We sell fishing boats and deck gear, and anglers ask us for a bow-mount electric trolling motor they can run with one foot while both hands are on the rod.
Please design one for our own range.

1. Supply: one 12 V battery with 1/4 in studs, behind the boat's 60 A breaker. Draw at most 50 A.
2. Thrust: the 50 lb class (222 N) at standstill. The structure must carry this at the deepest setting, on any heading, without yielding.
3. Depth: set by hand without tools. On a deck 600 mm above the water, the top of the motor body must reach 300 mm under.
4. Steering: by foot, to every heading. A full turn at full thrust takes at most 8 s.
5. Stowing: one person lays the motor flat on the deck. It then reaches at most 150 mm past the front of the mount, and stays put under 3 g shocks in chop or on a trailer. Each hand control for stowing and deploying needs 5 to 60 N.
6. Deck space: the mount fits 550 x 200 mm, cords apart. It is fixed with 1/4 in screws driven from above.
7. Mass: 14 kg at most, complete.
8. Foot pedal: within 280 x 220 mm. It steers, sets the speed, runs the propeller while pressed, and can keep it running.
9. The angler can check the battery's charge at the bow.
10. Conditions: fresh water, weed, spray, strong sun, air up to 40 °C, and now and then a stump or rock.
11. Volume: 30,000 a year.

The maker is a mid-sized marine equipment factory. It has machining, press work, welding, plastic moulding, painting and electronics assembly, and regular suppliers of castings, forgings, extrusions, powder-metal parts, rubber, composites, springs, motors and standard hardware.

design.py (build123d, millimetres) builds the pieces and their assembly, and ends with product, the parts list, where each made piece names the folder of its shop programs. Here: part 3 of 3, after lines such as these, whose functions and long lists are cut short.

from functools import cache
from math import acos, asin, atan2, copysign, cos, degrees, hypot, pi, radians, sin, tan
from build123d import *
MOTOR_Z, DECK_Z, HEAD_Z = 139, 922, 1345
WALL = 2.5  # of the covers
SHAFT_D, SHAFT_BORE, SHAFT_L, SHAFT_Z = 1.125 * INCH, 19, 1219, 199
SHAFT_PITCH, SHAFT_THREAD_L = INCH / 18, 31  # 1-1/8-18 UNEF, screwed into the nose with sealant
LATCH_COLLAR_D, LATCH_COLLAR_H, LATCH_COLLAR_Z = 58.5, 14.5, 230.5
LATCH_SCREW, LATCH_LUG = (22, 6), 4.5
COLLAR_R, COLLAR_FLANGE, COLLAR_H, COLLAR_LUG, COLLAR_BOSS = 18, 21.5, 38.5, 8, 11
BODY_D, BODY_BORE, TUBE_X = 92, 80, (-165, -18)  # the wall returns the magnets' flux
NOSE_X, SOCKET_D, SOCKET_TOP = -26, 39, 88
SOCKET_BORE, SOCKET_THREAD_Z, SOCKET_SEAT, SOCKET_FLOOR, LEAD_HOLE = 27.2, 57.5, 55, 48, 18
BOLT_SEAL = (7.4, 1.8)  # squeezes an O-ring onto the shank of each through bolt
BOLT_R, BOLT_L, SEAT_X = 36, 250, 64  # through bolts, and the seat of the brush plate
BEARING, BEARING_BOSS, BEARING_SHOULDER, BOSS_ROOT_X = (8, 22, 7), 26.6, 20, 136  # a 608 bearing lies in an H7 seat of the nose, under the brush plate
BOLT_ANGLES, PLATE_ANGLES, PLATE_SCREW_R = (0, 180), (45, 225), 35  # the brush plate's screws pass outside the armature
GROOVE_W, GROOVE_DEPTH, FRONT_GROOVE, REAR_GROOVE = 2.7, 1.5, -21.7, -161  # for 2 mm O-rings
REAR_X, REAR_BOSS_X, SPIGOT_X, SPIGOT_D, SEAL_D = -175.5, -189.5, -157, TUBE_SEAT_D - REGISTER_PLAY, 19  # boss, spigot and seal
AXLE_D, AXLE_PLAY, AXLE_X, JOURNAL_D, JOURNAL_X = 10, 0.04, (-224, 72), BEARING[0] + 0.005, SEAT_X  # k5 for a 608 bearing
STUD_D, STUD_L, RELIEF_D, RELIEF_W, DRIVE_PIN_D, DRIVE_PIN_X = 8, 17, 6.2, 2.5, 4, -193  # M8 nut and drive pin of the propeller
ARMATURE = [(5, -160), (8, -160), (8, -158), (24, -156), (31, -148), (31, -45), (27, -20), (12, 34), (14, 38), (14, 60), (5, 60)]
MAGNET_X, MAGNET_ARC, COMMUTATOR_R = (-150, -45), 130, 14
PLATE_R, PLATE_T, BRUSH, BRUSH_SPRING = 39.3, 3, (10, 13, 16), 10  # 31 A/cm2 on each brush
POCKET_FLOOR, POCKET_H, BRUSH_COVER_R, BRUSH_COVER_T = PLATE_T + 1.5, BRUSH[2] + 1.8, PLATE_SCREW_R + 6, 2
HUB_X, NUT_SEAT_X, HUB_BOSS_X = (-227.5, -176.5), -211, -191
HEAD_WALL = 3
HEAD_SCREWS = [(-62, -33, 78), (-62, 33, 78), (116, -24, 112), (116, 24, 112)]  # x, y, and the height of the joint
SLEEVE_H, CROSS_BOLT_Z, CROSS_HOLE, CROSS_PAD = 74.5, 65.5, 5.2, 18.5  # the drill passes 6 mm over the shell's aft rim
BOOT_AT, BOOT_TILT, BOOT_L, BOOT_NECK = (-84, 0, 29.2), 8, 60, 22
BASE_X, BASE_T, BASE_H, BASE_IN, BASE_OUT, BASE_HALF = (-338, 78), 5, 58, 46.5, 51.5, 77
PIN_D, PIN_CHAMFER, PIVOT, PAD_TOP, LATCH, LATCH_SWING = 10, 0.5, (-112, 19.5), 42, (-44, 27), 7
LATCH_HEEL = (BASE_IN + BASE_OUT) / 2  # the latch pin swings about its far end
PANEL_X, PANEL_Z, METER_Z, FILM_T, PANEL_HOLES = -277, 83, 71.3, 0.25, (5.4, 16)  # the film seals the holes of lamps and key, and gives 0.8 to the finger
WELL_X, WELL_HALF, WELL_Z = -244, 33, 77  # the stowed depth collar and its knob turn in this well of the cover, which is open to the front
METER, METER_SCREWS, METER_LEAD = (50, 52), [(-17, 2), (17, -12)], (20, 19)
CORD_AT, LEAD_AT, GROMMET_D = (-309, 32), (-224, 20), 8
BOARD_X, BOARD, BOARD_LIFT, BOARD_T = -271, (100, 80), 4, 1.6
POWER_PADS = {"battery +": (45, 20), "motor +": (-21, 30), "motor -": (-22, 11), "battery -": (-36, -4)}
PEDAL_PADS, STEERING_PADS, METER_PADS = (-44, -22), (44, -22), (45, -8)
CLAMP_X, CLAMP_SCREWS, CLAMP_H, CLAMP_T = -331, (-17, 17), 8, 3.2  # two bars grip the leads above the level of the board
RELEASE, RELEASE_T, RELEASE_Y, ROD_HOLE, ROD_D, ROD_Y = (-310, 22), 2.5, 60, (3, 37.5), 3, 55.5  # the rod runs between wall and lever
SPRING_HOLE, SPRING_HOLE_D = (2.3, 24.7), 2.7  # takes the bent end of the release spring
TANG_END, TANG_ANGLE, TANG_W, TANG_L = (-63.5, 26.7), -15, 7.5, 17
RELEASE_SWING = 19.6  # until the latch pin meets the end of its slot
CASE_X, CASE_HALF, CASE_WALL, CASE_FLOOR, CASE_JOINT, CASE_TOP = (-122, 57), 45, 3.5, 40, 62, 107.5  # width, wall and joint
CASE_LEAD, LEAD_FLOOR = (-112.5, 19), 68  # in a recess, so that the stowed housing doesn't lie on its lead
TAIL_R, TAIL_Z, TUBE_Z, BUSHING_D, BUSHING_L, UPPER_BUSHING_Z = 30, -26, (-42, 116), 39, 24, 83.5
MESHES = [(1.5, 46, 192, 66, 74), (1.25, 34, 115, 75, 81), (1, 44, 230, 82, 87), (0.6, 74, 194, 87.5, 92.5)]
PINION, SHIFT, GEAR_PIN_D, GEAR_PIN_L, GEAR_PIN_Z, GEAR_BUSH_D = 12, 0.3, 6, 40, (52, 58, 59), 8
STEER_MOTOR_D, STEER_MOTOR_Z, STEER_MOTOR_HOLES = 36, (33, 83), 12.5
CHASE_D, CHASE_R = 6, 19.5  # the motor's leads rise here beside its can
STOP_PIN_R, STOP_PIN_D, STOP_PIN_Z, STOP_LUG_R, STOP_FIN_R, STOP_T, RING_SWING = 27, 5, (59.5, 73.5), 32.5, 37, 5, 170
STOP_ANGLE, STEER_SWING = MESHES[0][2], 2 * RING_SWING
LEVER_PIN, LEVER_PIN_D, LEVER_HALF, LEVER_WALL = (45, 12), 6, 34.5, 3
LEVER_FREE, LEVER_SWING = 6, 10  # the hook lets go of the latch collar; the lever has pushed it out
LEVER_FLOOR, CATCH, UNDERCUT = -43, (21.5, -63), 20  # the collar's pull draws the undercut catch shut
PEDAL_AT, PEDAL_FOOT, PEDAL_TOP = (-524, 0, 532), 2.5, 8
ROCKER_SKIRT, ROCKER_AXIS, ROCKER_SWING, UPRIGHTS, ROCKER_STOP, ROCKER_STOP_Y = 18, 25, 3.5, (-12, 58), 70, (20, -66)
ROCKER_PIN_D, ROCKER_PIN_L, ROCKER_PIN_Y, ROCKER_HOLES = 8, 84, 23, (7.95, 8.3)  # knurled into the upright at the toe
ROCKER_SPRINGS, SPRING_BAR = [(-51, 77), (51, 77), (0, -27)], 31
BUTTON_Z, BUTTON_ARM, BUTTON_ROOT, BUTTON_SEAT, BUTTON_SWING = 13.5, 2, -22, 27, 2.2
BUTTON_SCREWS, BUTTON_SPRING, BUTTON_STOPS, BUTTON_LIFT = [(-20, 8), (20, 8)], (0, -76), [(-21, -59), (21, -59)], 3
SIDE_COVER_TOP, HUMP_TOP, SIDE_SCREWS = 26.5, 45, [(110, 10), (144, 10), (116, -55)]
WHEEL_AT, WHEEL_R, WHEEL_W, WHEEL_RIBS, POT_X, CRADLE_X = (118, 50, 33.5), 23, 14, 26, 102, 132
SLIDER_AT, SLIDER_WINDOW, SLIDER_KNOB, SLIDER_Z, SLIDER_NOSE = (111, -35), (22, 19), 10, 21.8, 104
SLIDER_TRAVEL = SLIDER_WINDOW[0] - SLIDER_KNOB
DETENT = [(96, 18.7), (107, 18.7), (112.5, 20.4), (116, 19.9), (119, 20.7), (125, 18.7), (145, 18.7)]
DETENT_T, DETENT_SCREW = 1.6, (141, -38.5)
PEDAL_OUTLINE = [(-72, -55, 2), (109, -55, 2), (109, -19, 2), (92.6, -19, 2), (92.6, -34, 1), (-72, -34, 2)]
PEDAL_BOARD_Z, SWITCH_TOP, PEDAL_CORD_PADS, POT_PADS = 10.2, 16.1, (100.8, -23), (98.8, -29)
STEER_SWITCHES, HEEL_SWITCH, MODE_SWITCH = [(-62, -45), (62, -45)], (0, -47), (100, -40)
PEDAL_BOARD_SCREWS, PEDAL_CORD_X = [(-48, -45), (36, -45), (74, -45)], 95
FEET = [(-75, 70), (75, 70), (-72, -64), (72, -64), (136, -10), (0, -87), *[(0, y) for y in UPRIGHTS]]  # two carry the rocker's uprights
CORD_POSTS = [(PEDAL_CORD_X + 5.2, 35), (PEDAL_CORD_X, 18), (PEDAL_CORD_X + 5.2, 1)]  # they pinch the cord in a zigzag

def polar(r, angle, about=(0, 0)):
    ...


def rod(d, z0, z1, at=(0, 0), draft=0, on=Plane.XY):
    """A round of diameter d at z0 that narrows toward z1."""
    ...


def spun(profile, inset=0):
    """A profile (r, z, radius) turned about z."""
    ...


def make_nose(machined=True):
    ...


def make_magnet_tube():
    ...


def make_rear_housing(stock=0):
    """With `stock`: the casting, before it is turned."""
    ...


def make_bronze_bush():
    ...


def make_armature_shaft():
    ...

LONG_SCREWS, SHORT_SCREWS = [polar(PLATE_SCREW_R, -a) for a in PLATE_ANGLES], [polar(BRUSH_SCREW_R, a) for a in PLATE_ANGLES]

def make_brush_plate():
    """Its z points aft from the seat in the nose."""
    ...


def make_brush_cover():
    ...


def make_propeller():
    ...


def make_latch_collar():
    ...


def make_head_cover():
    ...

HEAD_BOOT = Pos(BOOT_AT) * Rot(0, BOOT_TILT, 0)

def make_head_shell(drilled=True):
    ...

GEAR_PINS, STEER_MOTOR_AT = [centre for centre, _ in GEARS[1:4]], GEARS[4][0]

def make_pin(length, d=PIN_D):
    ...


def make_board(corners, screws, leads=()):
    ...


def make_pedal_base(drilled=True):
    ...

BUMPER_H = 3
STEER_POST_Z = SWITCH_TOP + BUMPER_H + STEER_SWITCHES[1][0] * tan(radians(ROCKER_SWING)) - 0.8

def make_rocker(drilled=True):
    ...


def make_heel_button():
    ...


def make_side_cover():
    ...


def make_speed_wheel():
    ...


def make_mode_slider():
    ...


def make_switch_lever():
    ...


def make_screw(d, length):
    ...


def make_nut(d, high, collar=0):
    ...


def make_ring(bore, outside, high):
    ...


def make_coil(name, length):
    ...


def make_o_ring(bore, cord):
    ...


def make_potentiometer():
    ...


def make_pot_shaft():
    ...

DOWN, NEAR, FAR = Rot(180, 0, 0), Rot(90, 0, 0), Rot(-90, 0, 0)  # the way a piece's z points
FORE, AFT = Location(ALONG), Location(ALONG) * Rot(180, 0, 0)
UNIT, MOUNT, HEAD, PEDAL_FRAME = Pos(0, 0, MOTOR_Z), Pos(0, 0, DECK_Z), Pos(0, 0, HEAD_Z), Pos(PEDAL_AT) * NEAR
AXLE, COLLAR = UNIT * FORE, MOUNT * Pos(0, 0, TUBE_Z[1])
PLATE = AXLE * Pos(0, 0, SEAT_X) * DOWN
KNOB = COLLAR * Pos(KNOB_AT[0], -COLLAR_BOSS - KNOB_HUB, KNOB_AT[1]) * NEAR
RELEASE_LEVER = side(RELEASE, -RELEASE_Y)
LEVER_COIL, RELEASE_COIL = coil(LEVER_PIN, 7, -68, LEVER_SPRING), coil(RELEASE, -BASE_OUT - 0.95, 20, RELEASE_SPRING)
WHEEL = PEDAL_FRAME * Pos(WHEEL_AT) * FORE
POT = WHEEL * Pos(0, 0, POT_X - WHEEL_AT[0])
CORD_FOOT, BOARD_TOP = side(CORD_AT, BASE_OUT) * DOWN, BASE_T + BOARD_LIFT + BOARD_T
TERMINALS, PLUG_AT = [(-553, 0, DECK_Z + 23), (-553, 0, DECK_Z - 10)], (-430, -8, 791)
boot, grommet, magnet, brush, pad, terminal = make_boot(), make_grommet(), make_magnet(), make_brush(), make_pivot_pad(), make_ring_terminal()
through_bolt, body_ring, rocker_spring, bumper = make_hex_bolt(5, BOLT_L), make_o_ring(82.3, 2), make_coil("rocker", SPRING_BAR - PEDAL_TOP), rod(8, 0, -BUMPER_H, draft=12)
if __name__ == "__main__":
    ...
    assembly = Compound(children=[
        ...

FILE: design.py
        Pos(0, 0, LATCH_COLLAR_Z) * make_latch_collar(),  # Latch collar-1
        Pos(-LATCH_LUG - 0.08, LATCH_SCREW[0], LATCH_COLLAR_Z + LATCH_SCREW[1]) * AFT * make_screw(4, 16),  # Collar screw-1
        Pos(LATCH_LUG + 0.08, LATCH_SCREW[0], LATCH_COLLAR_Z + LATCH_SCREW[1]) * FORE * Rot(0, 0, 30) * make_nut(4, 3.2, 1.8),  # Collar locknut-1
        HEAD * make_head_shell(),  # Head shell-1
        HEAD * make_head_cover(),  # Head cover-1
        *[HEAD * Pos(x, y, z - HEAD_WALL) * DOWN * make_screw(4.2, 16) for x, y, z in HEAD_SCREWS],  # Head screw
        HEAD * Pos(-CROSS_PAD, 0, CROSS_BOLT_Z) * AFT * make_screw(5, 45),  # Cross screw-1
        HEAD * Pos(CROSS_PAD, 0, CROSS_BOLT_Z) * FORE * make_nut(5, 4.7, 1.5),  # Cross nut-1
        HEAD * HEAD_BOOT * boot,  # Cord boot-2
        UNIT * make_nose(),  # Nose housing-1
        AXLE * make_magnet_tube(),  # Magnet tube-1
        *[AXLE * Rot(0, 0, a - MAGNET_ARC / 2) * magnet for a in (90, 270)],  # Magnet
        AXLE * Pos(0, 0, FRONT_GROOVE) * make_o_ring(88.5, 2),  # Front O-ring-1
        AXLE * Pos(0, 0, REAR_GROOVE) * body_ring,  # Rear O-ring-1
        AXLE * make_rear_housing(),  # Rear housing-1
        AXLE * Pos(0, 0, TUBE_X[0]) * make_bronze_bush(),  # Bronze bush-1
        *[AXLE * Pos(0, 0, REAR_BOSS_X + z) * make_ring(AXLE_D - 0.2, SEAL_D + 0.1, 5) for z in (7, 1.8)],  # Shaft seal
        *[AXLE * Pos(*polar(BOLT_R, a), REAR_X + BOLT_SEAL[1] / 2) * make_o_ring(4.8, 1.5) for a in BOLT_ANGLES],  # Bolt O-ring

        *[AXLE * Pos(*polar(BOLT_R, a), REAR_X - 1) * make_ring(5.3, 10, 1) for a in BOLT_ANGLES],  # Bolt washer
        *[AXLE * Pos(*polar(BOLT_R, a), REAR_X - 1) * DOWN * through_bolt for a in BOLT_ANGLES],  # Through bolt
        PLATE * make_brush_plate(),  # Brush plate-1
        PLATE * Pos(0, 0, PLATE_T + POCKET_H) * make_brush_cover(),  # Brush cover-1
        *[PLATE * Pos(*at, PLATE_T + POCKET_H + BRUSH_COVER_T) * make_screw(3, 30) for at in LONG_SCREWS],  # Brush plate screw
        *[PLATE * Pos(*at, PLATE_T + POCKET_H + BRUSH_COVER_T) * make_screw(2.9, 9.5) for at in SHORT_SCREWS],  # Brush cover screw
        *[PLATE * Rot(0, 0, a) * Pos(0, 0, POCKET_FLOOR + 0.15) * brush for a in (0, 180)],  # Brush
        *[PLATE * Rot(0, 0, a) * Pos(0, COMMUTATOR_R + BRUSH[1], POCKET_FLOOR + BRUSH[2] / 2) * FAR * make_coil("brush", BRUSH_SPRING) for a in (0, 180)],  # Brush spring
        AXLE * Pos(0, 0, JOURNAL_X) * make_ring(13, *BEARING[1:]),  # Bearing outer ring-1
        AXLE * Pos(0, 0, JOURNAL_X) * make_ring(BEARING[0], 12.5, BEARING[2]),  # Bearing inner ring-1
        AXLE * make_armature_shaft(),  # Armature shaft-1
        AXLE * spun(ARMATURE),  # Armature-1
        AXLE * Pos(0, 0, TUBE_X[0] + 2.2) * make_ring(10.5, 20, 2),  # Thrust washer-1
        AXLE * Pos(0, 13, DRIVE_PIN_X) * NEAR * rod(DRIVE_PIN_D, 0, 26),  # Drive pin-1
        AXLE * make_propeller(),  # Propeller-1
        AXLE * Pos(0, 0, NUT_SEAT_X - 1.6) * make_ring(8.4, 16, 1.6),  # Propeller washer-1
        AXLE * Pos(0, 0, NUT_SEAT_X - 1.6) * DOWN * make_nut(STUD_D, 6.8, 2.4),  # Propeller nut-1
        PEDAL_FRAME * make_pedal_base(),  # Pedal base-1
        *[PEDAL_FRAME * Pos(*at, PEDAL_TOP - WALL) * rod(12, 0, -6, draft=12) for at in FEET],  # Pedal foot
        PEDAL_FRAME * Pos(0, 0, PEDAL_BOARD_Z) * make_board(PEDAL_OUTLINE, PEDAL_BOARD_SCREWS),  # Pedal board-1
        *[PEDAL_FRAME * Pos(*at, PEDAL_BOARD_Z + BOARD_T) * make_screw(2.9, 8) for at in PEDAL_BOARD_SCREWS],  # Pedal board screw
        *[PEDAL_FRAME * Pos(*at, BUTTON_Z + BUTTON_ARM) * make_screw(2.9, 9.5) for at in BUTTON_SCREWS],  # Pedal screw
        PEDAL_FRAME * Pos(*DETENT_SCREW, DETENT[-1][1]) * make_screw(2.9, 9.5),  # Pedal screw
        *[PEDAL_FRAME * Pos(*at, PEDAL_TOP - WALL) * DOWN * make_screw(2.9, 9.5) for at in SIDE_SCREWS],  # Pedal screw
        PEDAL_FRAME * make_rocker(),  # Rocker-1
        PEDAL_FRAME * Pos(0, ROCKER_PIN_Y, ROCKER_AXIS) * NEAR * make_pin(ROCKER_PIN_L, ROCKER_PIN_D),  # Rocker pin-1
        *[PEDAL_FRAME * Pos(*at, PEDAL_TOP) * rocker_spring for at in ROCKER_SPRINGS],  # Rocker spring
        *[PEDAL_FRAME * Pos(*at, STEER_POST_Z) * bumper for at in STEER_SWITCHES],  # Bumper
        PEDAL_FRAME * make_heel_button(),  # Heel button-1
        PEDAL_FRAME * Pos(*HEEL_SWITCH, SWITCH_TOP + BUMPER_H + 0.3) * bumper,  # Bumper
        PEDAL_FRAME * Pos(*BUTTON_SPRING, PEDAL_TOP) * make_coil("button", BUTTON_SEAT - PEDAL_TOP),  # Button spring-1
        PEDAL_FRAME * Pos(*BUTTON_SPRING, PEDAL_TOP - WALL) * DOWN * make_screw(2.9, 16),  # Button screw-1
        PEDAL_FRAME * make_side_cover(),  # Side cover-1
        PEDAL_FRAME * make_mode_slider(),  # Mode slider-1
        PEDAL_FRAME * make_switch_lever(),  # Switch lever-1
        WHEEL * make_speed_wheel(),  # Speed wheel-1
        WHEEL * Pos(0, 0, CRADLE_X - WHEEL_AT[0] - 0.65) * make_ring(6.4, 11, 0.8),  # Wave washer-1
        POT * make_potentiometer(),  # Potentiometer-1
        POT * make_pot_shaft(),  # Potentiometer shaft-1
        POT * Pos(0, 0, 3) * make_nut(7, 2),  # Potentiometer nut-1
    ])

    def point(place, *at):
        return list((place * Pos(*at)).position)

    def cable(d, finish, *runs):
        """A cable through runs (body, place, points)."""
        stops = [(body, Vector(point(place, *at))) for body, place, points in runs for at in points]
        ways = [(b - a).normalized() for (_, a), (_, b) in zip(stops, stops[1:])]
        return {"d": d, "finish": finish, "through": [[body, list(at), list((u + v).normalized())] for (body, at), u, v in zip(stops, ways[:1] + ways, ways + ways[-1:])]}

    def on_board(at, lift=0):
        return BOARD_X + at[0], at[1], BOARD_TOP + lift

    def clamped(y):
        """From the cover's exit up through the clamp."""
        return [(-366, y, 7.7), *[(CLAMP_X + x, y, BASE_T + 1.5 * CLAMP_H - CLAMP_T / 2) for x in (-5, 5)]]

    def looped(pad, y, r=17):
        """From the clamp along y, and over a loop of slack down to a pad."""
        x, end, _ = on_board(pad)
        arc = [(polar(r, a, (x + r, BOARD_TOP + 6 + r)), y + (end - y) * k / 6) for k, a in enumerate(range(-90, 181, 45))]
        return [(x, y, BOARD_TOP + 5), *[(u, v, z) for (u, z), v in arc]]

    def battery_lead(pole, terminal_z, z, y, *route):
        pad = POWER_PADS["battery " + pole]
        return cable(5.3, "#d1d3d4 rubber", ("mount", MOUNT, [(-544, 0, terminal_z), (-514, 0, terminal_z), (-487, 0, z), (-470, 0, z), (-400, 0, z), *clamped(y),
                                                              *route, on_board(pad, 10), on_board(pad)]))

    def motor_leads(pole, y, colour):
        """From the board to the coil cord, and from the cord down the shaft to a brush."""
        pad, way = POWER_PADS["motor " + pole], copysign(1, y)
        round_armature = [(20, y, 33)] if y > 0 else [(14, -14, 29), (22, -27, 0), (29, -14, -22)]
        return [cable(4.4, colour, ("mount", MOUNT, [on_board(pad), on_board(pad, 19), (CORD_AT[0] + y, 36, CORD_AT[1]), (CORD_AT[0] + y, 46, CORD_AT[1])])),
                cable(4.4, colour, ("shaft", HEAD * HEAD_BOOT, [(0, y / 2, 6), (0, y / 2, 22)]), ("shaft", HEAD, [(-40, 2 * y, 78), (-10, y, 88), (0, y, SLEEVE_H), (0, y, 40)]),
                      ("shaft", UNIT, [(0, y, 80), (1, y, 46), *round_armature, (35, 0, way * 23), (SEAT_X - PLATE_T - POCKET_H, 0, way * 23)]))]

    COIL_FOOT, COIL_TOP, COIL_TURNS, HANK_TURNS = Vector(-290, 118, DECK_Z + 70), Vector(-116, 0, HEAD_Z - 48), 19, 6
    COIL = Location(Plane(COIL_FOOT, x_dir=Vector(0, 1, 0).cross(COIL_TOP - COIL_FOOT), z_dir=COIL_TOP - COIL_FOOT))
    # The coil cord is heat-set, with the bends that lead into both boots
    turns = [(*polar(20, 45 * k + 180), (COIL_TOP - COIL_FOOT).length * k / (8 * COIL_TURNS + 2)) for k in range(8 * COIL_TURNS + 3)]
    lead_in = [(0, *polar(24, a, (24, -BOOT_L - 6))) for a in range(180, 360, 45)]
    lead_out = [(-11, -18, -BOOT_L - 25), (-3, -14, -BOOT_L - 18), (0, -5, -BOOT_L - 4), (0, 0, -BOOT_L + 12), (0, 0, 6)]
    hank = [(*polar(78 - 28 * k / (8 * HANK_TURNS), 180 + 45 * k), 8) for k in range(8 * HANK_TURNS + 1)]
    MOTOR_TABS = MOUNT * Pos(STEER_MOTOR_AT) * Rot(0, 0, MESHES[3][2])
    cables = [
        battery_lead("+", 23, 9, 5.5, on_board((-25, 5.5), 14), on_board((8, 5.5), 17), on_board((28, 2), 20), on_board((41, 9), 20)),
        battery_lead("-", -10, 3.7, 0, *looped(POWER_PADS["battery -"], 1.4)),
        *motor_leads("+", 5, "red rubber"), *motor_leads("-", -5, "black rubber"),
        cable(14, "#d1d3d4 rubber", ("mount", CORD_FOOT, [(0, 0, 6), (0, 0, -BOOT_L + 6), *lead_in]), ("mount", COIL, turns), ("shaft", HEAD * HEAD_BOOT, lead_out)),
        cable(5.3, "#e6e7e8 rubber", ("mount", MOUNT, [on_board(PEDAL_PADS), *looped(PEDAL_PADS, -9.4)[::-1], *clamped(-7)[::-1],
                                                       (-395, -8, 7.5), (-421, -8, -4), (-430, -8, -35)]), ("mount", Pos(PLUG_AT), [(0, 0, 19)])),
        cable(5.3, "#e6e7e8 rubber", ("mount", Pos(PLUG_AT), [(0, 0, -19)]), ("mount", Pos(-352, 0, 698) * NEAR, [*hank, (-66, -24, 2)]),
              ("mount", PEDAL_FRAME, [(PEDAL_CORD_X, 105, 9), (PEDAL_CORD_X, 88, 10.6), (PEDAL_CORD_X, 52, 10.8), *[(2 * PEDAL_CORD_X + 5.2 - x, y, 10.8) for x, y in CORD_POSTS],
                                      (96, -8, 14.5), (98.5, -16, 15.6), (*PEDAL_CORD_PADS, PEDAL_BOARD_Z + BOARD_T)])),
        cable(2.4, "black rubber", ("mount", POT, [(0, -10, -2.7)]), ("mount", PEDAL_FRAME, [(97, 20, 19), (95, -24, 19), (*POT_PADS, PEDAL_BOARD_Z + BOARD_T)])),
        cable(2.4, "black rubber", ("mount", MOUNT, [on_board(METER_PADS), on_board(METER_PADS, 25), *[(PANEL_X + METER_LEAD[0], METER_LEAD[1], METER_Z - z) for z in (15, 0)]])),
        cable(5, "#e6e7e8 rubber", ("mount", MOUNT, [on_board(STEERING_PADS), on_board(STEERING_PADS, 25), (*LEAD_AT, WELL_Z - 15), (*LEAD_AT, 94), (-200, 19, 107), (-178, 19, 86), (-165, 19, 52)]),
              ("housing", MOUNT, [(-120, 19, 80), (*CASE_LEAD, LEAD_FLOOR + 3), (*CASE_LEAD, CASE_JOINT)])),
        *[cable(1.5, colour, ("housing", MOUNT, [(*CASE_LEAD, CASE_JOINT), (-110, 15, 57)]),
                ("housing", MOTOR_TABS, [(way, -CHASE_R - 0.5, 48), (way, -CHASE_R - 0.5, 33), *[(x, y, STEER_MOTOR_Z[0] - 1.8) for x, y in [(way, -17), *route, (0, way * 13)]]]))
          for way, colour, route in ((-1, "red rubber", []), (1, "black rubber", [(10, -10), (14, 0), (10, 10)]))],
    ]

    def made(folder, material, finish, **more):
        return {"folder": folder, "material": material, "finish": finish, **more}

    def unit(name, material, finish, grams, **more):
        return {"bought": name, "material": material, "finish": finish, "grams": grams, **more}

    def copies(*names):
        """Names with a count stand for that many copies."""
        return [f"{name}-{k}" for entry in names for name, _, count in [entry.partition(" x")] for k in range(1, int(count or 1) + 1)]

    def put(names, way=None, travel=None, **more):
        return {"put": [n if n[0] == "@" or n[-1].isdigit() else n + "-1" for n in names.split(", ")], **({"from": way, "travel": travel} if way else {}), **more}

    def hinge(name, on, moves, at, axis, **more):
        return {"name": name, "type": "hinge", "on": on, "moves": moves, "at": at, "axis": axis, **more}

    DARK, GREY, PALE, PAINT = "#808285 plastic", "#a7a9ac plastic", "#bcbec0 plastic", "#d1d3d4 paint"
    NYLON, STAINLESS, SPRING = "PA6-GF30", "stainless steel 304", "stainless spring steel 301"
    X, Y, Z, NX, NY, NZ = [1, 0, 0], [0, 1, 0], [0, 0, 1], [-1, 0, 0], [0, -1, 0], [0, 0, -1]
    STEER_RATIO = 1
    for _, teeth, *_ in MESHES:
        STEER_RATIO *= teeth / PINION
    LIFT = DECK_Z + LEVER_FLOOR - (LEVER_PIN[0] + 7) * sin(radians(LEVER_FREE)) - LATCH_COLLAR_Z - LATCH_COLLAR_H
    DROP = DECK_Z + TUBE_Z[1] + COLLAR_H - HEAD_Z
    WHEELS = ["Output gear-1", "Third cluster-1", "Second cluster-1", "First cluster-1", "Motor pinion-1"]
    SHAFTS = ["steer", "third cluster", "second cluster", "first cluster", "steering motor"]

    product = {
        "name": "Bow-mount electric trolling motor",
        "yearly": 30000,
        "pieces": {
            "Base channel": made("base_channel", "aluminium 6061-T6", "anodised aluminium"),
            "Right sideplate": made("right_sideplate", "ASA", DARK),
            "Left sideplate": made("left_sideplate", "ASA", DARK),
            "Right motor rest": made("right_motor_rest", NYLON, GREY),
            "Left motor rest": made("left_motor_rest", NYLON, GREY),
            "Centre cover": made("centre_cover", "ASA", DARK),
            "Indicator panel": made("indicator_panel", "PC", "black plastic"),
            "Meter board": made("meter_board", "FR4", "green plastic"),
            "Control board": made("control_board", "FR4", "green plastic"),
            "Cable clamp": made("cable_clamp", NYLON, "black plastic"),
            "Pivot pin": made("pivot_pin", "stainless steel 420", "stainless steel"),
            "Latch pin": made("latch_pin", "stainless steel 420", "stainless steel"),
            "Pivot pad": made("pivot_pad", "TPU", "black rubber"),
            "Lever spacer": made("lever_spacer", "brass C360", "brass"),
            "Release lever": made("release_lever", "structural steel S355", "zinc steel"),
            "Release knob": made("release_knob", NYLON, "#d1d3d4 plastic"),
            "Release spring": made("release_spring", SPRING, "stainless steel"),
            "Release rod": made("release_rod", SPRING, "stainless steel"),
            "Lower case": made("lower_case", "aluminium A380", PAINT),
            "Upper case": made("upper_case", "aluminium A380", PAINT),
            "First cluster": made("first_cluster", "acetal (POM)", "white plastic"),
            "Second cluster": made("second_cluster", "sintered steel", "steel"),
            "Third cluster": made("third_cluster", "sintered steel", "steel"),
            "Output gear": made("output_gear", "sintered steel", "steel"),
            "Stop ring": made("stop_ring", NYLON, "black plastic"),
            "Output tube": made("output_tube", "aluminium 6061-T6", "anodised aluminium"),
            "Deploy lever": made("deploy_lever", NYLON, PALE),
            "Lever spring": made("lever_spring", SPRING, "stainless steel"),
            "Depth collar": made("depth_collar", NYLON, PALE),
            "Depth knob": made("depth_knob", NYLON, "#d1d3d4 plastic"),
            "Latch collar": made("latch_collar", NYLON, PALE),
            "Head shell": made("head_shell", "ASA", GREY),
            "Head cover": made("head_cover", "ASA", GREY),

            "Nose housing": made("nose_housing", "aluminium A380", PAINT,
                                 threads=[{"male": False, "d": SHAFT_D, "pitch": SHAFT_PITCH, "from": [0, 0, SOCKET_TOP], "to": [0, 0, SOCKET_THREAD_Z]}]),
            "Magnet tube": made("magnet_tube", "mild steel S235", PAINT),
            "Rear housing": made("rear_housing", "aluminium A380", PAINT),
            "Bronze bush": made("bronze_bush", "sintered bronze", "bronze"),
            "Brush plate": made("brush_plate", "bakelite", "black plastic"),
            "Brush cover": made("brush_cover", "bakelite", "black plastic"),
            "Brush spring": made("brush_spring", STAINLESS, "stainless steel"),
            "Armature shaft": made("armature_shaft", "stainless steel 303", "stainless steel"),
            "Propeller": made("propeller", NYLON, GREY),
            "Pedal base": made("pedal_base", "ASA", DARK),
            "Pedal board": made("pedal_board", "FR4", "black plastic"),
            "Rocker": made("rocker", "ASA", DARK),
            "Rocker pin": made("rocker_pin", "stainless steel 303", "stainless steel"),
            "Rocker spring": made("rocker_spring", STAINLESS, "stainless steel"),
            "Heel button": made("heel_button", "ASA", PALE),
            "Button spring": made("button_spring", STAINLESS, "stainless steel"),
            "Side cover": made("side_cover", "ASA", GREY),
            "Mode slider": made("mode_slider", "PA6", "#d1d3d4 plastic"),
            "Switch lever": made("switch_lever", "acetal (POM)", "black plastic", flexible=True),
            "Speed wheel": made("speed_wheel", "ASA", PALE),
            # Machine screws without a locknut are bought with a locking patch
            **{name: {"bought": size, "material": STAINLESS, "finish": "blackened steel"} for name, size in {
                "Mount screw": "ISO7045 M5x12", "Cover screw": "ISO7045 M5x16", "Sideplate screw": "ISO7045 M5x10"}.items()},
            **{name: {"bought": size, "material": STAINLESS, "finish": "stainless steel"} for name, size in {
                "Meter screw": "TAPPING 2.9x8", "Board screw": "ISO7045 M3x10", "Clamp screw": "ISO7045 M4x20", "Lever washer": "ISO7089 M4", "Lever screw": "ISO7045 M4x16",
                "Case screw": "TAPPING 4.2x32", "Knob screw": "ISO4017 M5x25", "Collar screw": "ISO7045 M4x16", "Collar locknut": "ISO10511 M4", "Head screw": "TAPPING 4.2x16",
                "Bolt washer": "ISO7089 M5", "Drive pin": "ISO2338 4x26", "Propeller washer": "ISO7089 M8", "Propeller nut": "ISO7040 M8",
                "Pedal screw": "TAPPING 2.9x9.5", "Pedal board screw": "TAPPING 2.9x8", "Button screw": "TAPPING 2.9x16", "Brush cover screw": "TAPPING 2.9x9.5"}.items()},
            **{name: {"bought": size, "material": "rubber NBR"} for name, size in {
                "Tube O-ring": "ORING 32.5x1.5", "Motor cushion": "ORING 13x2", "Front O-ring": "ORING 88.5x2", "Rear O-ring": "ORING 82.3x2", "Bolt O-ring": "ORING 4.8x1.5"}.items()},

            **{name: {"bought": size} for name, size in {
                "Gear pin": "ISO2338 6x40", "Sealing washer": "NYLON M4", "Collar nut": "ISO4032 M5", "Cross screw": "ISO7045 M5x45", "Cross nut": "ISO7040 M5",
                "Brush plate screw": "ISO7045 M3x30", "Bearing outer ring": "BEARING 608", "Bearing inner ring": "BEARING 608", "Thrust washer": "NYLON M10",
                "Pedal foot": "FOOT 12x6", "Bumper": "FOOT 8x3"}.items()},
            # It comes from the pultruder ground, threaded and drilled; full thrust at full depth bends it with 122 MPa
            "Shaft": unit("pultruded composite shaft tube 1-1/8 x 48 in, 400 MPa, threaded 1-1/8-18", "glass-fibre epoxy", "#e6e7e8 plastic", 850,
                          threads=[{"male": True, "d": SHAFT_D, "pitch": SHAFT_PITCH, "from": [0, 0, 0], "to": [0, 0, SHAFT_THREAD_L]}]),
            "Wave washer": unit("light wave spring 6.4 x 11, 6 N at 0.5 mm", SPRING, "stainless steel", 0.1, flexible=True),
            "Board spacer": unit("nylon spacer 3.2 x 6 x 4", "PA6", "white plastic", 0.1),
            "Cord boot": unit("strain-relief boot for 14 mm cord, hole 22", "rubber EPDM", "#d1d3d4 rubber", 22),
            "Grommet": unit("grommet, bore 4.4, hole 8, for 5 mm cable", "rubber EPDM", "black rubber", 0.4),
            "Ring terminal": unit("insulated ring terminal 10 AWG, 1/4 in stud", "copper", "tin", 3),
            "Pedal plug": unit("sealed 7-pin plug and socket", "PA6", "#d1d3d4 plastic", 12),
            "Push nut": unit("push-on retaining clip for 10 mm shaft", SPRING, "stainless steel", 1),
            "Rod clip": unit("push-on retaining clip for 3 mm shaft", SPRING, "stainless steel", 0.2),
            "Pivot washer": unit("nylon spacer 10.5 x 20 x 4", "PA6", "white plastic", 1),
            "Limiter": unit("flanged sleeve 5.3 x 7 x 4, flange 12 x 1", STAINLESS, "stainless steel", 1.2),
            "Heat pad": unit("self-adhesive thermal gap pad 30 x 30 x 4.5, 3 W/mK", "silicone", "grey rubber", 10),
            "Stop pin": unit("spring pin ISO 8752 5 x 14", SPRING, "stainless steel", 1.4),
            "Case pin": unit("spring pin ISO 8752 5 x 14", SPRING, "stainless steel", 1.4),
            "Case seal": unit("O-ring 158 x 1.5", "rubber NBR", "black rubber", 1),
            "Bushing": unit("flanged plain bearing 35 x 39 x 26, PTFE-filled", "acetal (POM)", "white plastic", 9),  # greased; at a friction of 0.15, full thrust takes 10 Nm to steer
            "Cluster bush": unit("oil-filled bush 6 x 8 x 12", "sintered bronze", "bronze", 2),  # pressed in on a mandrel, which leaves a bore of 6.05
            "Steering motor": unit("540-size DC motor 12 V 15 W 2500 rpm with pinion", "steel", "zinc steel", 160),
            "Motor pinion": unit("540-size DC motor 12 V 15 W 2500 rpm with pinion", "brass", "brass", 4),
            "Roll pin": unit("spring pin ISO 8752 6 x 70", SPRING, "stainless steel", 10),
            "Magnet": unit("ferrite arc magnet 80 x 64 x 105", "ferrite", "dark grey paint", 340),
            "Through bolt": unit("motor through bolt M5 x 250", STAINLESS, "stainless steel", 40, threads=[{"male": True, "d": 5, "pitch": 0.8, "from": [0, 0, 20 - BOLT_L], "to": [0, 0, -BOLT_L]}]),
            "Shaft seal": unit("lip seal 10 x 19 x 5", "rubber NBR", "black rubber", 2),
            "Brush": unit("copper-graphite brush 10 x 16 x 13 with lead", "graphite", "blackened steel", 8),
            "Armature": unit("wound armature with commutator, 12 V 600 W 1200 rpm", "steel", "copper", 2400),
            "Potentiometer": unit("sealed potentiometer 10 k, 13 mm, 300 degrees, 6 mm D shaft", "steel", "zinc steel", 4, threads=[{"male": True, "d": 7, "pitch": 0.75, "from": [0, 0, 0], "to": [0, 0, 7]}]),
            "Potentiometer shaft": unit("sealed potentiometer 10 k, 13 mm, 300 degrees, 6 mm D shaft", "brass", "brass", 3),
            "Potentiometer nut": unit("panel nut M7 x 0.75", "brass", "nickel", 1, threads=[{"male": False, "d": 7, "pitch": 0.75, "from": [0, 0, 0], "to": [0, 0, 2]}]),
        },
        "bodies": {
            "mount": ["Base channel-1"],
            "release lever": copies("Release lever", "Release knob"),
            "rod": copies("Release rod", "Rod clip"),
            "latch": ["Latch pin-1", "Push nut-3", "Push nut-4"],
            "housing": [*copies("Lower case", "Upper case", "Case seal", "Case pin x4", "Sealing washer x6", "Case screw x6", "Bushing x2", "Gear pin x3", "Steering motor", "Motor cushion", "Roll pin", "Lever spring"), "Grommet-2"],
            "steering motor": ["Motor pinion-1"],
            "first cluster": ["First cluster-1"],
            "second cluster": ["Second cluster-1", "Cluster bush-1"],
            "third cluster": ["Third cluster-1", "Cluster bush-2"],
            "stop ring": ["Stop ring-1"],
            "tube": copies("Output tube", "Output gear", "Stop pin", "Tube O-ring x2", "Depth collar", "Collar nut"),
            "knob": copies("Depth knob", "Knob screw"),
            "deploy lever": ["Deploy lever-1"],
            "shaft": [*copies("Shaft", "Latch collar", "Collar screw", "Collar locknut", "Head shell", "Head cover", "Head screw x4", "Cross screw", "Cross nut", "Nose housing",
                              "Magnet tube", "Magnet x2", "Front O-ring", "Rear O-ring", "Rear housing", "Bronze bush", "Shaft seal x2", "Bolt O-ring x2", "Bolt washer x2",
                              "Through bolt x2", "Brush plate", "Brush cover", "Brush plate screw x2", "Brush cover screw x2", "Brush x2", "Brush spring x2", "Bearing outer ring"), "Cord boot-2"],
            "rotor": copies("Armature shaft", "Armature", "Bearing inner ring", "Thrust washer", "Drive pin", "Propeller", "Propeller washer", "Propeller nut"),
            "rocker": copies("Rocker", "Bumper x2"),
            "wheel": copies("Speed wheel", "Potentiometer shaft"),
            "slider": ["Mode slider-1"],
        },
        "joins": [[a, b, how] for how, pairs in {
            "press": [("Stop pin-1", "Output gear-1"), ("Roll pin-1", "Lower case-1"), ("Bushing-1", "Lower case-1"), ("Bushing-2", "Upper case-1"),
                      ("Bronze bush-1", "Rear housing-1"), ("Shaft seal-1", "Rear housing-1"), ("Shaft seal-2", "Rear housing-1"),
                      ("Bearing inner ring-1", "Armature shaft-1"), ("Collar nut-1", "Depth collar-1"), ("Rocker pin-1", "Pedal base-1"),
                      ("Cluster bush-1", "Second cluster-1"), ("Cluster bush-2", "Third cluster-1"),
                      *[(pin, case) for pin in copies("Case pin x4") for case in copies("Upper case", "Lower case")]],
            "clamp": [("Push nut-1", "Pivot pin-1"), ("Push nut-2", "Pivot pin-1"), *[(f"Push nut-{k}", "Latch pin-1") for k in (3, 4)], ("Rod clip-1", "Release rod-1"),
                      ("Latch collar-1", "Shaft-1")],
            "glue": [("Shaft-1", "Nose housing-1"), ("Indicator panel-1", "Centre cover-1"), ("Magnet-1", "Magnet tube-1"), ("Magnet-2", "Magnet tube-1"), ("Bumper-1", "Rocker-1"), ("Bumper-2", "Rocker-1"),
                     ("Bumper-3", "Heel button-1"), ("Armature-1", "Armature shaft-1"), *[(f"Heat pad-{k}", "Base channel-1") for k in (1, 2)], *[(foot, "Pedal base-1") for foot in copies("Pedal foot x8")]],
            "snap": [("Cord boot-1", "Base channel-1"), ("Cord boot-2", "Head shell-1"), ("Grommet-1", "Centre cover-1"), ("Grommet-2", "Upper case-1")],
            "overmould": [("Depth knob-1", "Knob screw-1"), ("Release knob-1", "Release lever-1")],
            "rests": [("Depth collar-1", "Output tube-1")],
        }.items() for a, b in pairs],
        "joints": [
            hinge("release", "mount", "release lever", point(RELEASE_LEVER, 0, 0), NY, range=[0, RELEASE_SWING]),
            hinge("rod", "release lever", "rod", point(RELEASE_LEVER, *ROD_HOLE), NY),
            # The latch pin rocks in a loose hole of the far wall
            hinge("latch", "mount", "latch", point(MOUNT, LATCH[0], LATCH_HEEL, LATCH[1]), NZ, range=[0, LATCH_SWING]),
            # A hand tips it; the latch pin locks it at 0, and at 90 its weight keeps it on the ears and motor rests
            hinge("tilt", "mount", "housing", point(MOUNT, PIVOT[0], 0, PIVOT[1]), NY, range=[0, 90], after={"release": RELEASE_SWING, "depth": 500}, holds_by="hand"),
            *[hinge(name, "housing", name, point(MOUNT, *centre, 70), Z) for name, centre in zip(SHAFTS[1:], GEAR_PINS)],
            hinge("steering motor", "housing", "steering motor", point(MOUNT, *STEER_MOTOR_AT, 70), Z),
            hinge("steer", "housing", "tube", point(MOUNT, 0, 0), Z, range=[-STEER_SWING, STEER_SWING]),
            hinge("stop ring", "housing", "stop ring", point(MOUNT, 0, 0, CASE_JOINT), Z, range=[-RING_SWING, RING_SWING]),
            {"name": "knob", "type": "screw", "on": "tube", "moves": "knob", "at": point(KNOB, 0, 0), "axis": NY, "pitch": 0.8, "range": [0, 2200], "comes_out": True},
            # The loosened knob alone frees the shaft; the quarter turn and the open lever are needed only to stow it
            {"name": "depth", "type": "slide", "on": "tube", "moves": "shaft", "at": point(MOUNT, 0, 0), "axis": Z, "range": [DROP, LIFT],
             "after": {"knob": 360, "steer": 90, "deploy": LEVER_FREE}, "holds_by": ["Depth collar-1", "Shaft-1"]},
            hinge("deploy", "housing", "deploy lever", point(MOUNT, LEVER_PIN[0], 0, LEVER_PIN[1]), NY, range=[0, LEVER_SWING]),
            hinge("propeller", "shaft", "rotor", point(UNIT, 0, 0), NX),
            hinge("rocker", "mount", "rocker", point(PEDAL_FRAME, 0, 0, ROCKER_AXIS), Z, range=[-ROCKER_SWING, ROCKER_SWING]),
            hinge("speed", "mount", "wheel", point(WHEEL, 0, 0), NX, range=[0, 270], holds_by=["Wave washer-1", "Speed wheel-1"]),
            {"name": "mode", "type": "slide", "on": "mount", "moves": "slider", "at": point(PEDAL_FRAME, *SLIDER_AT, SLIDER_Z), "axis": X, "range": [0, SLIDER_TRAVEL],
             "holds_by": ["Switch lever-1", "Mode slider-1"]},
        ],
        # The heel button bends along both its arms, which act as a hinge at their middle; the screw under it sets its height at rest
        "limbs": [{"name": "heel", "of": "Heel button-1", "box": [[-40, -105, 10], [40, BUTTON_ROOT, 40]], "at": point(PEDAL_FRAME, 0, BUTTON_ROOT, BUTTON_Z + BUTTON_ARM / 2), "axis": X,
                   "range": [0, BUTTON_SWING], "with": ["Bumper-3", "Button screw-1"]}],
        "loops": [{"between": ["rod", "latch"], "type": "slot", "at": point(MOUNT, LATCH[0], -ROD_Y, LATCH[1]), "axis": Z, "along": Y}],
        "couples": [{"follows": SHAFTS[k], "drive": SHAFTS[k + 1], "ratio": -PINION / MESHES[k][1], "between": WHEELS[k:k + 2]} for k in (3, 2, 1, 0)],
        "followers": [{"joint": "stop ring", "between": ["Stop ring-1", "Stop pin-1"], "pushed": True}],
        "bends": [["Switch lever-1", "Mode slider-1"], *[[bumper, "Pedal board-1"] for bumper in copies("Bumper x3")]],
        "stops": [{"joint": joint, "at": at, "between": pair} for joint, at, *pair in [
            ("tilt", 0, "Lower case-1", "Base channel-1"), ("tilt", 90, "Upper case-1", "Base channel-1"),
            ("latch", 0, "Latch pin-1", "Base channel-1"), ("latch", LATCH_SWING, "Latch pin-1", "Base channel-1"),
            *[("steer", way * STEER_SWING, "Stop ring-1", "Lower case-1") for way in (-1, 1)],
            ("depth", DROP, "Head shell-1", "Depth collar-1"), ("depth", LIFT, "Latch collar-1", "Deploy lever-1"),
            ("deploy", 0, "Deploy lever-1", "Lower case-1"), ("deploy", LEVER_SWING, "Deploy lever-1", "Lower case-1"),
            ("rocker", -ROCKER_SWING, "Rocker-1", "Pedal base-1"), ("rocker", ROCKER_SWING, "Rocker-1", "Pedal base-1"),
            ("speed", 0, "Speed wheel-1", "Pedal base-1"), ("speed", 270, "Speed wheel-1", "Pedal base-1"),
            ("mode", 0, "Mode slider-1", "Side cover-1"), ("mode", SLIDER_TRAVEL, "Mode slider-1", "Side cover-1")]],
        "springs": [
            {"copy": "Release spring-1", "from": ["mount", point(RELEASE_COIL, 0, 0)], "to": ["release lever", point(RELEASE_LEVER, *SPRING_HOLE, RELEASE_T)]},
            {"copy": "Lever spring-1", "from": ["housing", point(LEVER_COIL, 0, 0)], "to": ["deploy lever", point(MOUNT, 79, -6.6, 7.5)]},
            *[{"copy": f"Rocker spring-{k}", "from": ["mount", point(PEDAL_FRAME, *at, PEDAL_TOP)], "to": ["rocker", point(PEDAL_FRAME, *at, SPRING_BAR)]} for k, at in enumerate(ROCKER_SPRINGS, 1)],
            {"copy": "Button spring-1", "from": ["mount", point(PEDAL_FRAME, *BUTTON_SPRING, PEDAL_TOP)], "to": ["heel", point(PEDAL_FRAME, *BUTTON_SPRING, BUTTON_SEAT)]},
        ],
        "cables": cables,
        "order": [
            put("Base channel"), put("Board spacer-1, Board spacer-2, Board spacer-3, Board spacer-4", Z, 70), put("Heat pad-1, Heat pad-2", Z, 70), put("Control board", Z, 70),
            put("Board screw-1, Board screw-2, Board screw-3, Board screw-4", Z, 70), put("Cable clamp-1", Z, 70), put("Cable clamp-2", Z, 70), put("Clamp screw-1, Clamp screw-2", Z, 70),
            # The gears are built into the upturned upper case, where the motor is set on its pegs in plain sight
            {"group": "steering housing", "steps": [
                put("Upper case"), put("Bushing-2", NZ, 50), put(", ".join(copies("Case pin x4")), NZ, 15), put("Grommet-2", NZ, 15),
                put("Gear pin-1, Gear pin-2, Gear pin-3", NZ, 50), put("First cluster", NZ, 50), put("Steering motor, Motor pinion", NZ, 50),
                {"group": "second", "steps": [put("Second cluster"), put("Cluster bush-1", NZ, 15)]}, put("@second", NZ, 60),
                {"group": "third", "steps": [put("Third cluster"), put("Cluster bush-2", NZ, 15)]}, put("@third", NZ, 60),
                {"group": "output", "steps": [put("Output tube"), put("Output gear", Z, 70), put("Stop pin", NZ, 15), put("Tube O-ring-1", NZ, 15), put("Tube O-ring-2", Z, 25)]}, put("@output", NZ, 90),
                put("Stop ring", NZ, 120), put("Motor cushion", NZ, 15),
                {"group": "lower case", "steps": [put("Lower case"), put("Bushing-1", Z, 120), put("Case seal", Z, 20)]}, put("@lower case", NZ, 120),
                put(", ".join(copies("Sealing washer x6")), NZ, 120), put(", ".join(copies("Case screw x6")), NZ, 120),
                put("Lever spring", X, 50), put("Deploy lever", NZ, 180), put("Roll pin", NY, 90)]},
            put("@steering housing", Z, 160), put("Pivot washer-1, Pivot washer-2", path=[[-40, 0, 0], [0, 0, 110]]), put("Pivot pin", NY, 140),
            put("Pivot pad-1", NY, 30), put("Pivot pad-2", Y, 30), put("Push nut-1", NY, 30), put("Push nut-2", Y, 30),
            put("Latch pin", NY, 150), put("Push nut-3", Y, 30), put("Lever spacer", NY, 30), put("Release spring", NY, 30),
            {"group": "linkage", "steps": [put("Release lever"), put("Release knob", [-cos(radians(TANG_ANGLE)), 0, -sin(radians(TANG_ANGLE))], 25), put("Release rod", Y, 20), put("Rod clip", NY, 15)]},
            put("@linkage", NY, 30), put("Push nut-4", NY, 20), put("Lever washer", NY, 20), put("Lever screw", NY, 30),
            put("Right motor rest", NY, 40), put("Left motor rest", Y, 40), put("Mount screw-1, Mount screw-2", NY, 30), put("Mount screw-3, Mount screw-4", Y, 30),
            {"group": "cover", "steps": [put("Centre cover"), put("Indicator panel", Z, 20), put("Meter board", NZ, 90), put("Meter screw-1, Meter screw-2", NZ, 90), put("Grommet-1", Z, 15)]},
            put("@cover", Z, 100), put("Right sideplate", NY, 50), put("Left sideplate", Y, 50),
            put("Limiter-1, Limiter-2", NY, 50), put("Limiter-3, Limiter-4", Y, 50),
            put("Cover screw-1, Sideplate screw-1", NY, 50), put("Cover screw-2, Sideplate screw-2", Y, 50), put("Cord boot-1", Y, 60),
            {"group": "lower unit", "steps": [
                put("Nose housing"),
                # The brush gear goes onto the commutator outside the nose, its brushes drawn back by their leads; its screws are driven past the armature
                {"group": "armature", "steps": [
                    put("Armature shaft"), put("Armature", X, 240),
                    {"group": "brush gear", "steps": [put("Brush plate"), put("Brush-1, Brush-2", NX, 25), put("Brush spring-1, Brush spring-2", NX, 25), put("Brush cover", NX, 15),
                                                      put("Brush cover screw-1, Brush cover screw-2", NX, 20)]},
                    put("@brush gear", X, 40), put("Bearing outer ring, Bearing inner ring", X, 15), put("Thrust washer", NX, 70)]},
                put("@armature", NX, 110), put("Brush plate screw-1, Brush plate screw-2", NX, 240),
                {"group": "field", "steps": [put("Magnet tube"), put("Magnet-1, Magnet-2", NX, 130), put("Front O-ring", X, 15)]}, put("@field", NX, 220),
                {"group": "rear", "steps": [put("Rear housing"), put("Bronze bush", X, 25), put("Shaft seal-1", NX, 20), put("Shaft seal-2", NX, 20), put("Rear O-ring", X, 15)]},
                put("@rear", NX, 80), put("Bolt O-ring-1, Bolt O-ring-2", NX, 20), put("Bolt washer-1, Bolt washer-2", NX, 20), put("Through bolt-1, Through bolt-2", NX, 270),
                put("Drive pin", Z, 40), put("Propeller", NX, 60), put("Propeller washer", NX, 30), put("Propeller nut", NX, 30), put("Shaft", Z, 40),
                put("Latch collar", Z, 1200), put("Collar screw", NX, 40), put("Collar locknut", X, 40)]},
            put("@lower unit", NZ, 600),
            {"group": "depth collar", "steps": [put("Depth collar"), put("Collar nut", Y, 15),
                                                {"group": "knob", "steps": [put("Knob screw"), put("Depth knob", NY, 15)]}, put("@knob", NY, 35)]},
            put("@depth collar", Z, 400), put("Head shell", Z, 90), put("Cross screw", NX, 60), put("Cross nut", X, 15), put("Cord boot-2", NZ, 20),
            put("Head cover", Z, 80), put(", ".join(copies("Head screw x4")), NZ, 80),
            {"group": "pedal", "steps": [
                put("Pedal base"), put("Pedal board", NY, 40), put(", ".join(copies("Pedal board screw x3")), NY, 40), put("Button spring", NY, 30),
                {"group": "button", "steps": [put("Heel button"), put("Bumper-3", Y, 15)]}, put("@button", NY, 40), put("Pedal screw-1, Pedal screw-2", NY, 40), put("Button screw", Y, 25),
                put("Switch lever", NY, 30), put("Pedal screw-3", NY, 30), put("Mode slider", NY, 30),
                {"group": "speed control", "steps": [put("Potentiometer, Potentiometer shaft"), put("Potentiometer nut", X, 25), put("Speed wheel", X, 25), put("Wave washer", X, 15)]},
                put("@speed control", NY, 40), put("Side cover", NY, 60), put("Pedal screw-4, Pedal screw-5, Pedal screw-6", Y, 20), put(", ".join(copies("Rocker spring x3")), NY, 30),
                {"group": "rocker", "steps": [put("Rocker"), put("Bumper-1, Bumper-2", Y, 15)]}, put("@rocker", NY, 50), put("Rocker pin", Z, 120),
                put(", ".join(copies("Pedal foot x8")), Y, 15)]},
            put("@pedal", NY, 60), put("Pedal plug, Ring terminal-1, Ring terminal-2", NY, 30),
        ],
        "show": [
            {"light": True, "move": {"speed": 200, "heel": BUTTON_SWING, "propeller": 720}, "seconds": 1},
            {"move": {"rocker": ROCKER_SWING, "steering motor": 90 * STEER_RATIO, "propeller": 2160}, "seconds": 2, "steady": True},
            {"move": {"rocker": 0, "heel": 0, "knob": 360, "release": RELEASE_SWING}, "seconds": 0.5},
            {"move": {"depth": 500}, "seconds": 1}, {"move": {"tilt": 90}, "seconds": 1.2},
            {"move": {"depth": LIFT - 30, "deploy": LEVER_FREE, "release": 0}, "seconds": 0.5}, {"move": {"depth": LIFT - 0.5}, "seconds": 0.3}, {"move": {"deploy": 0}, "seconds": 0.3},
        ],
        "carries": [{"on": ["Propeller-1"], "newtons": 222, "way": X}],  # the thrust turns with the lower unit, so the mount takes it from any side
        "stands": False,
        "mounted": ["Base channel-1"],
        "spec": {"volts": 12, "watts": 600, "grams": 12000, "size": [None, 275, 1482],
                 "work": [{"drive": "release", "by": "finger", "out": "latch", "travel": 5.5}, {"drive": "steering motor", "by": "motor", "out": "steer", "newtons": 10000, "rated": 57}],
                 "loads": [{"joint": "propeller", "newton_metres": 3.2}]},
    }
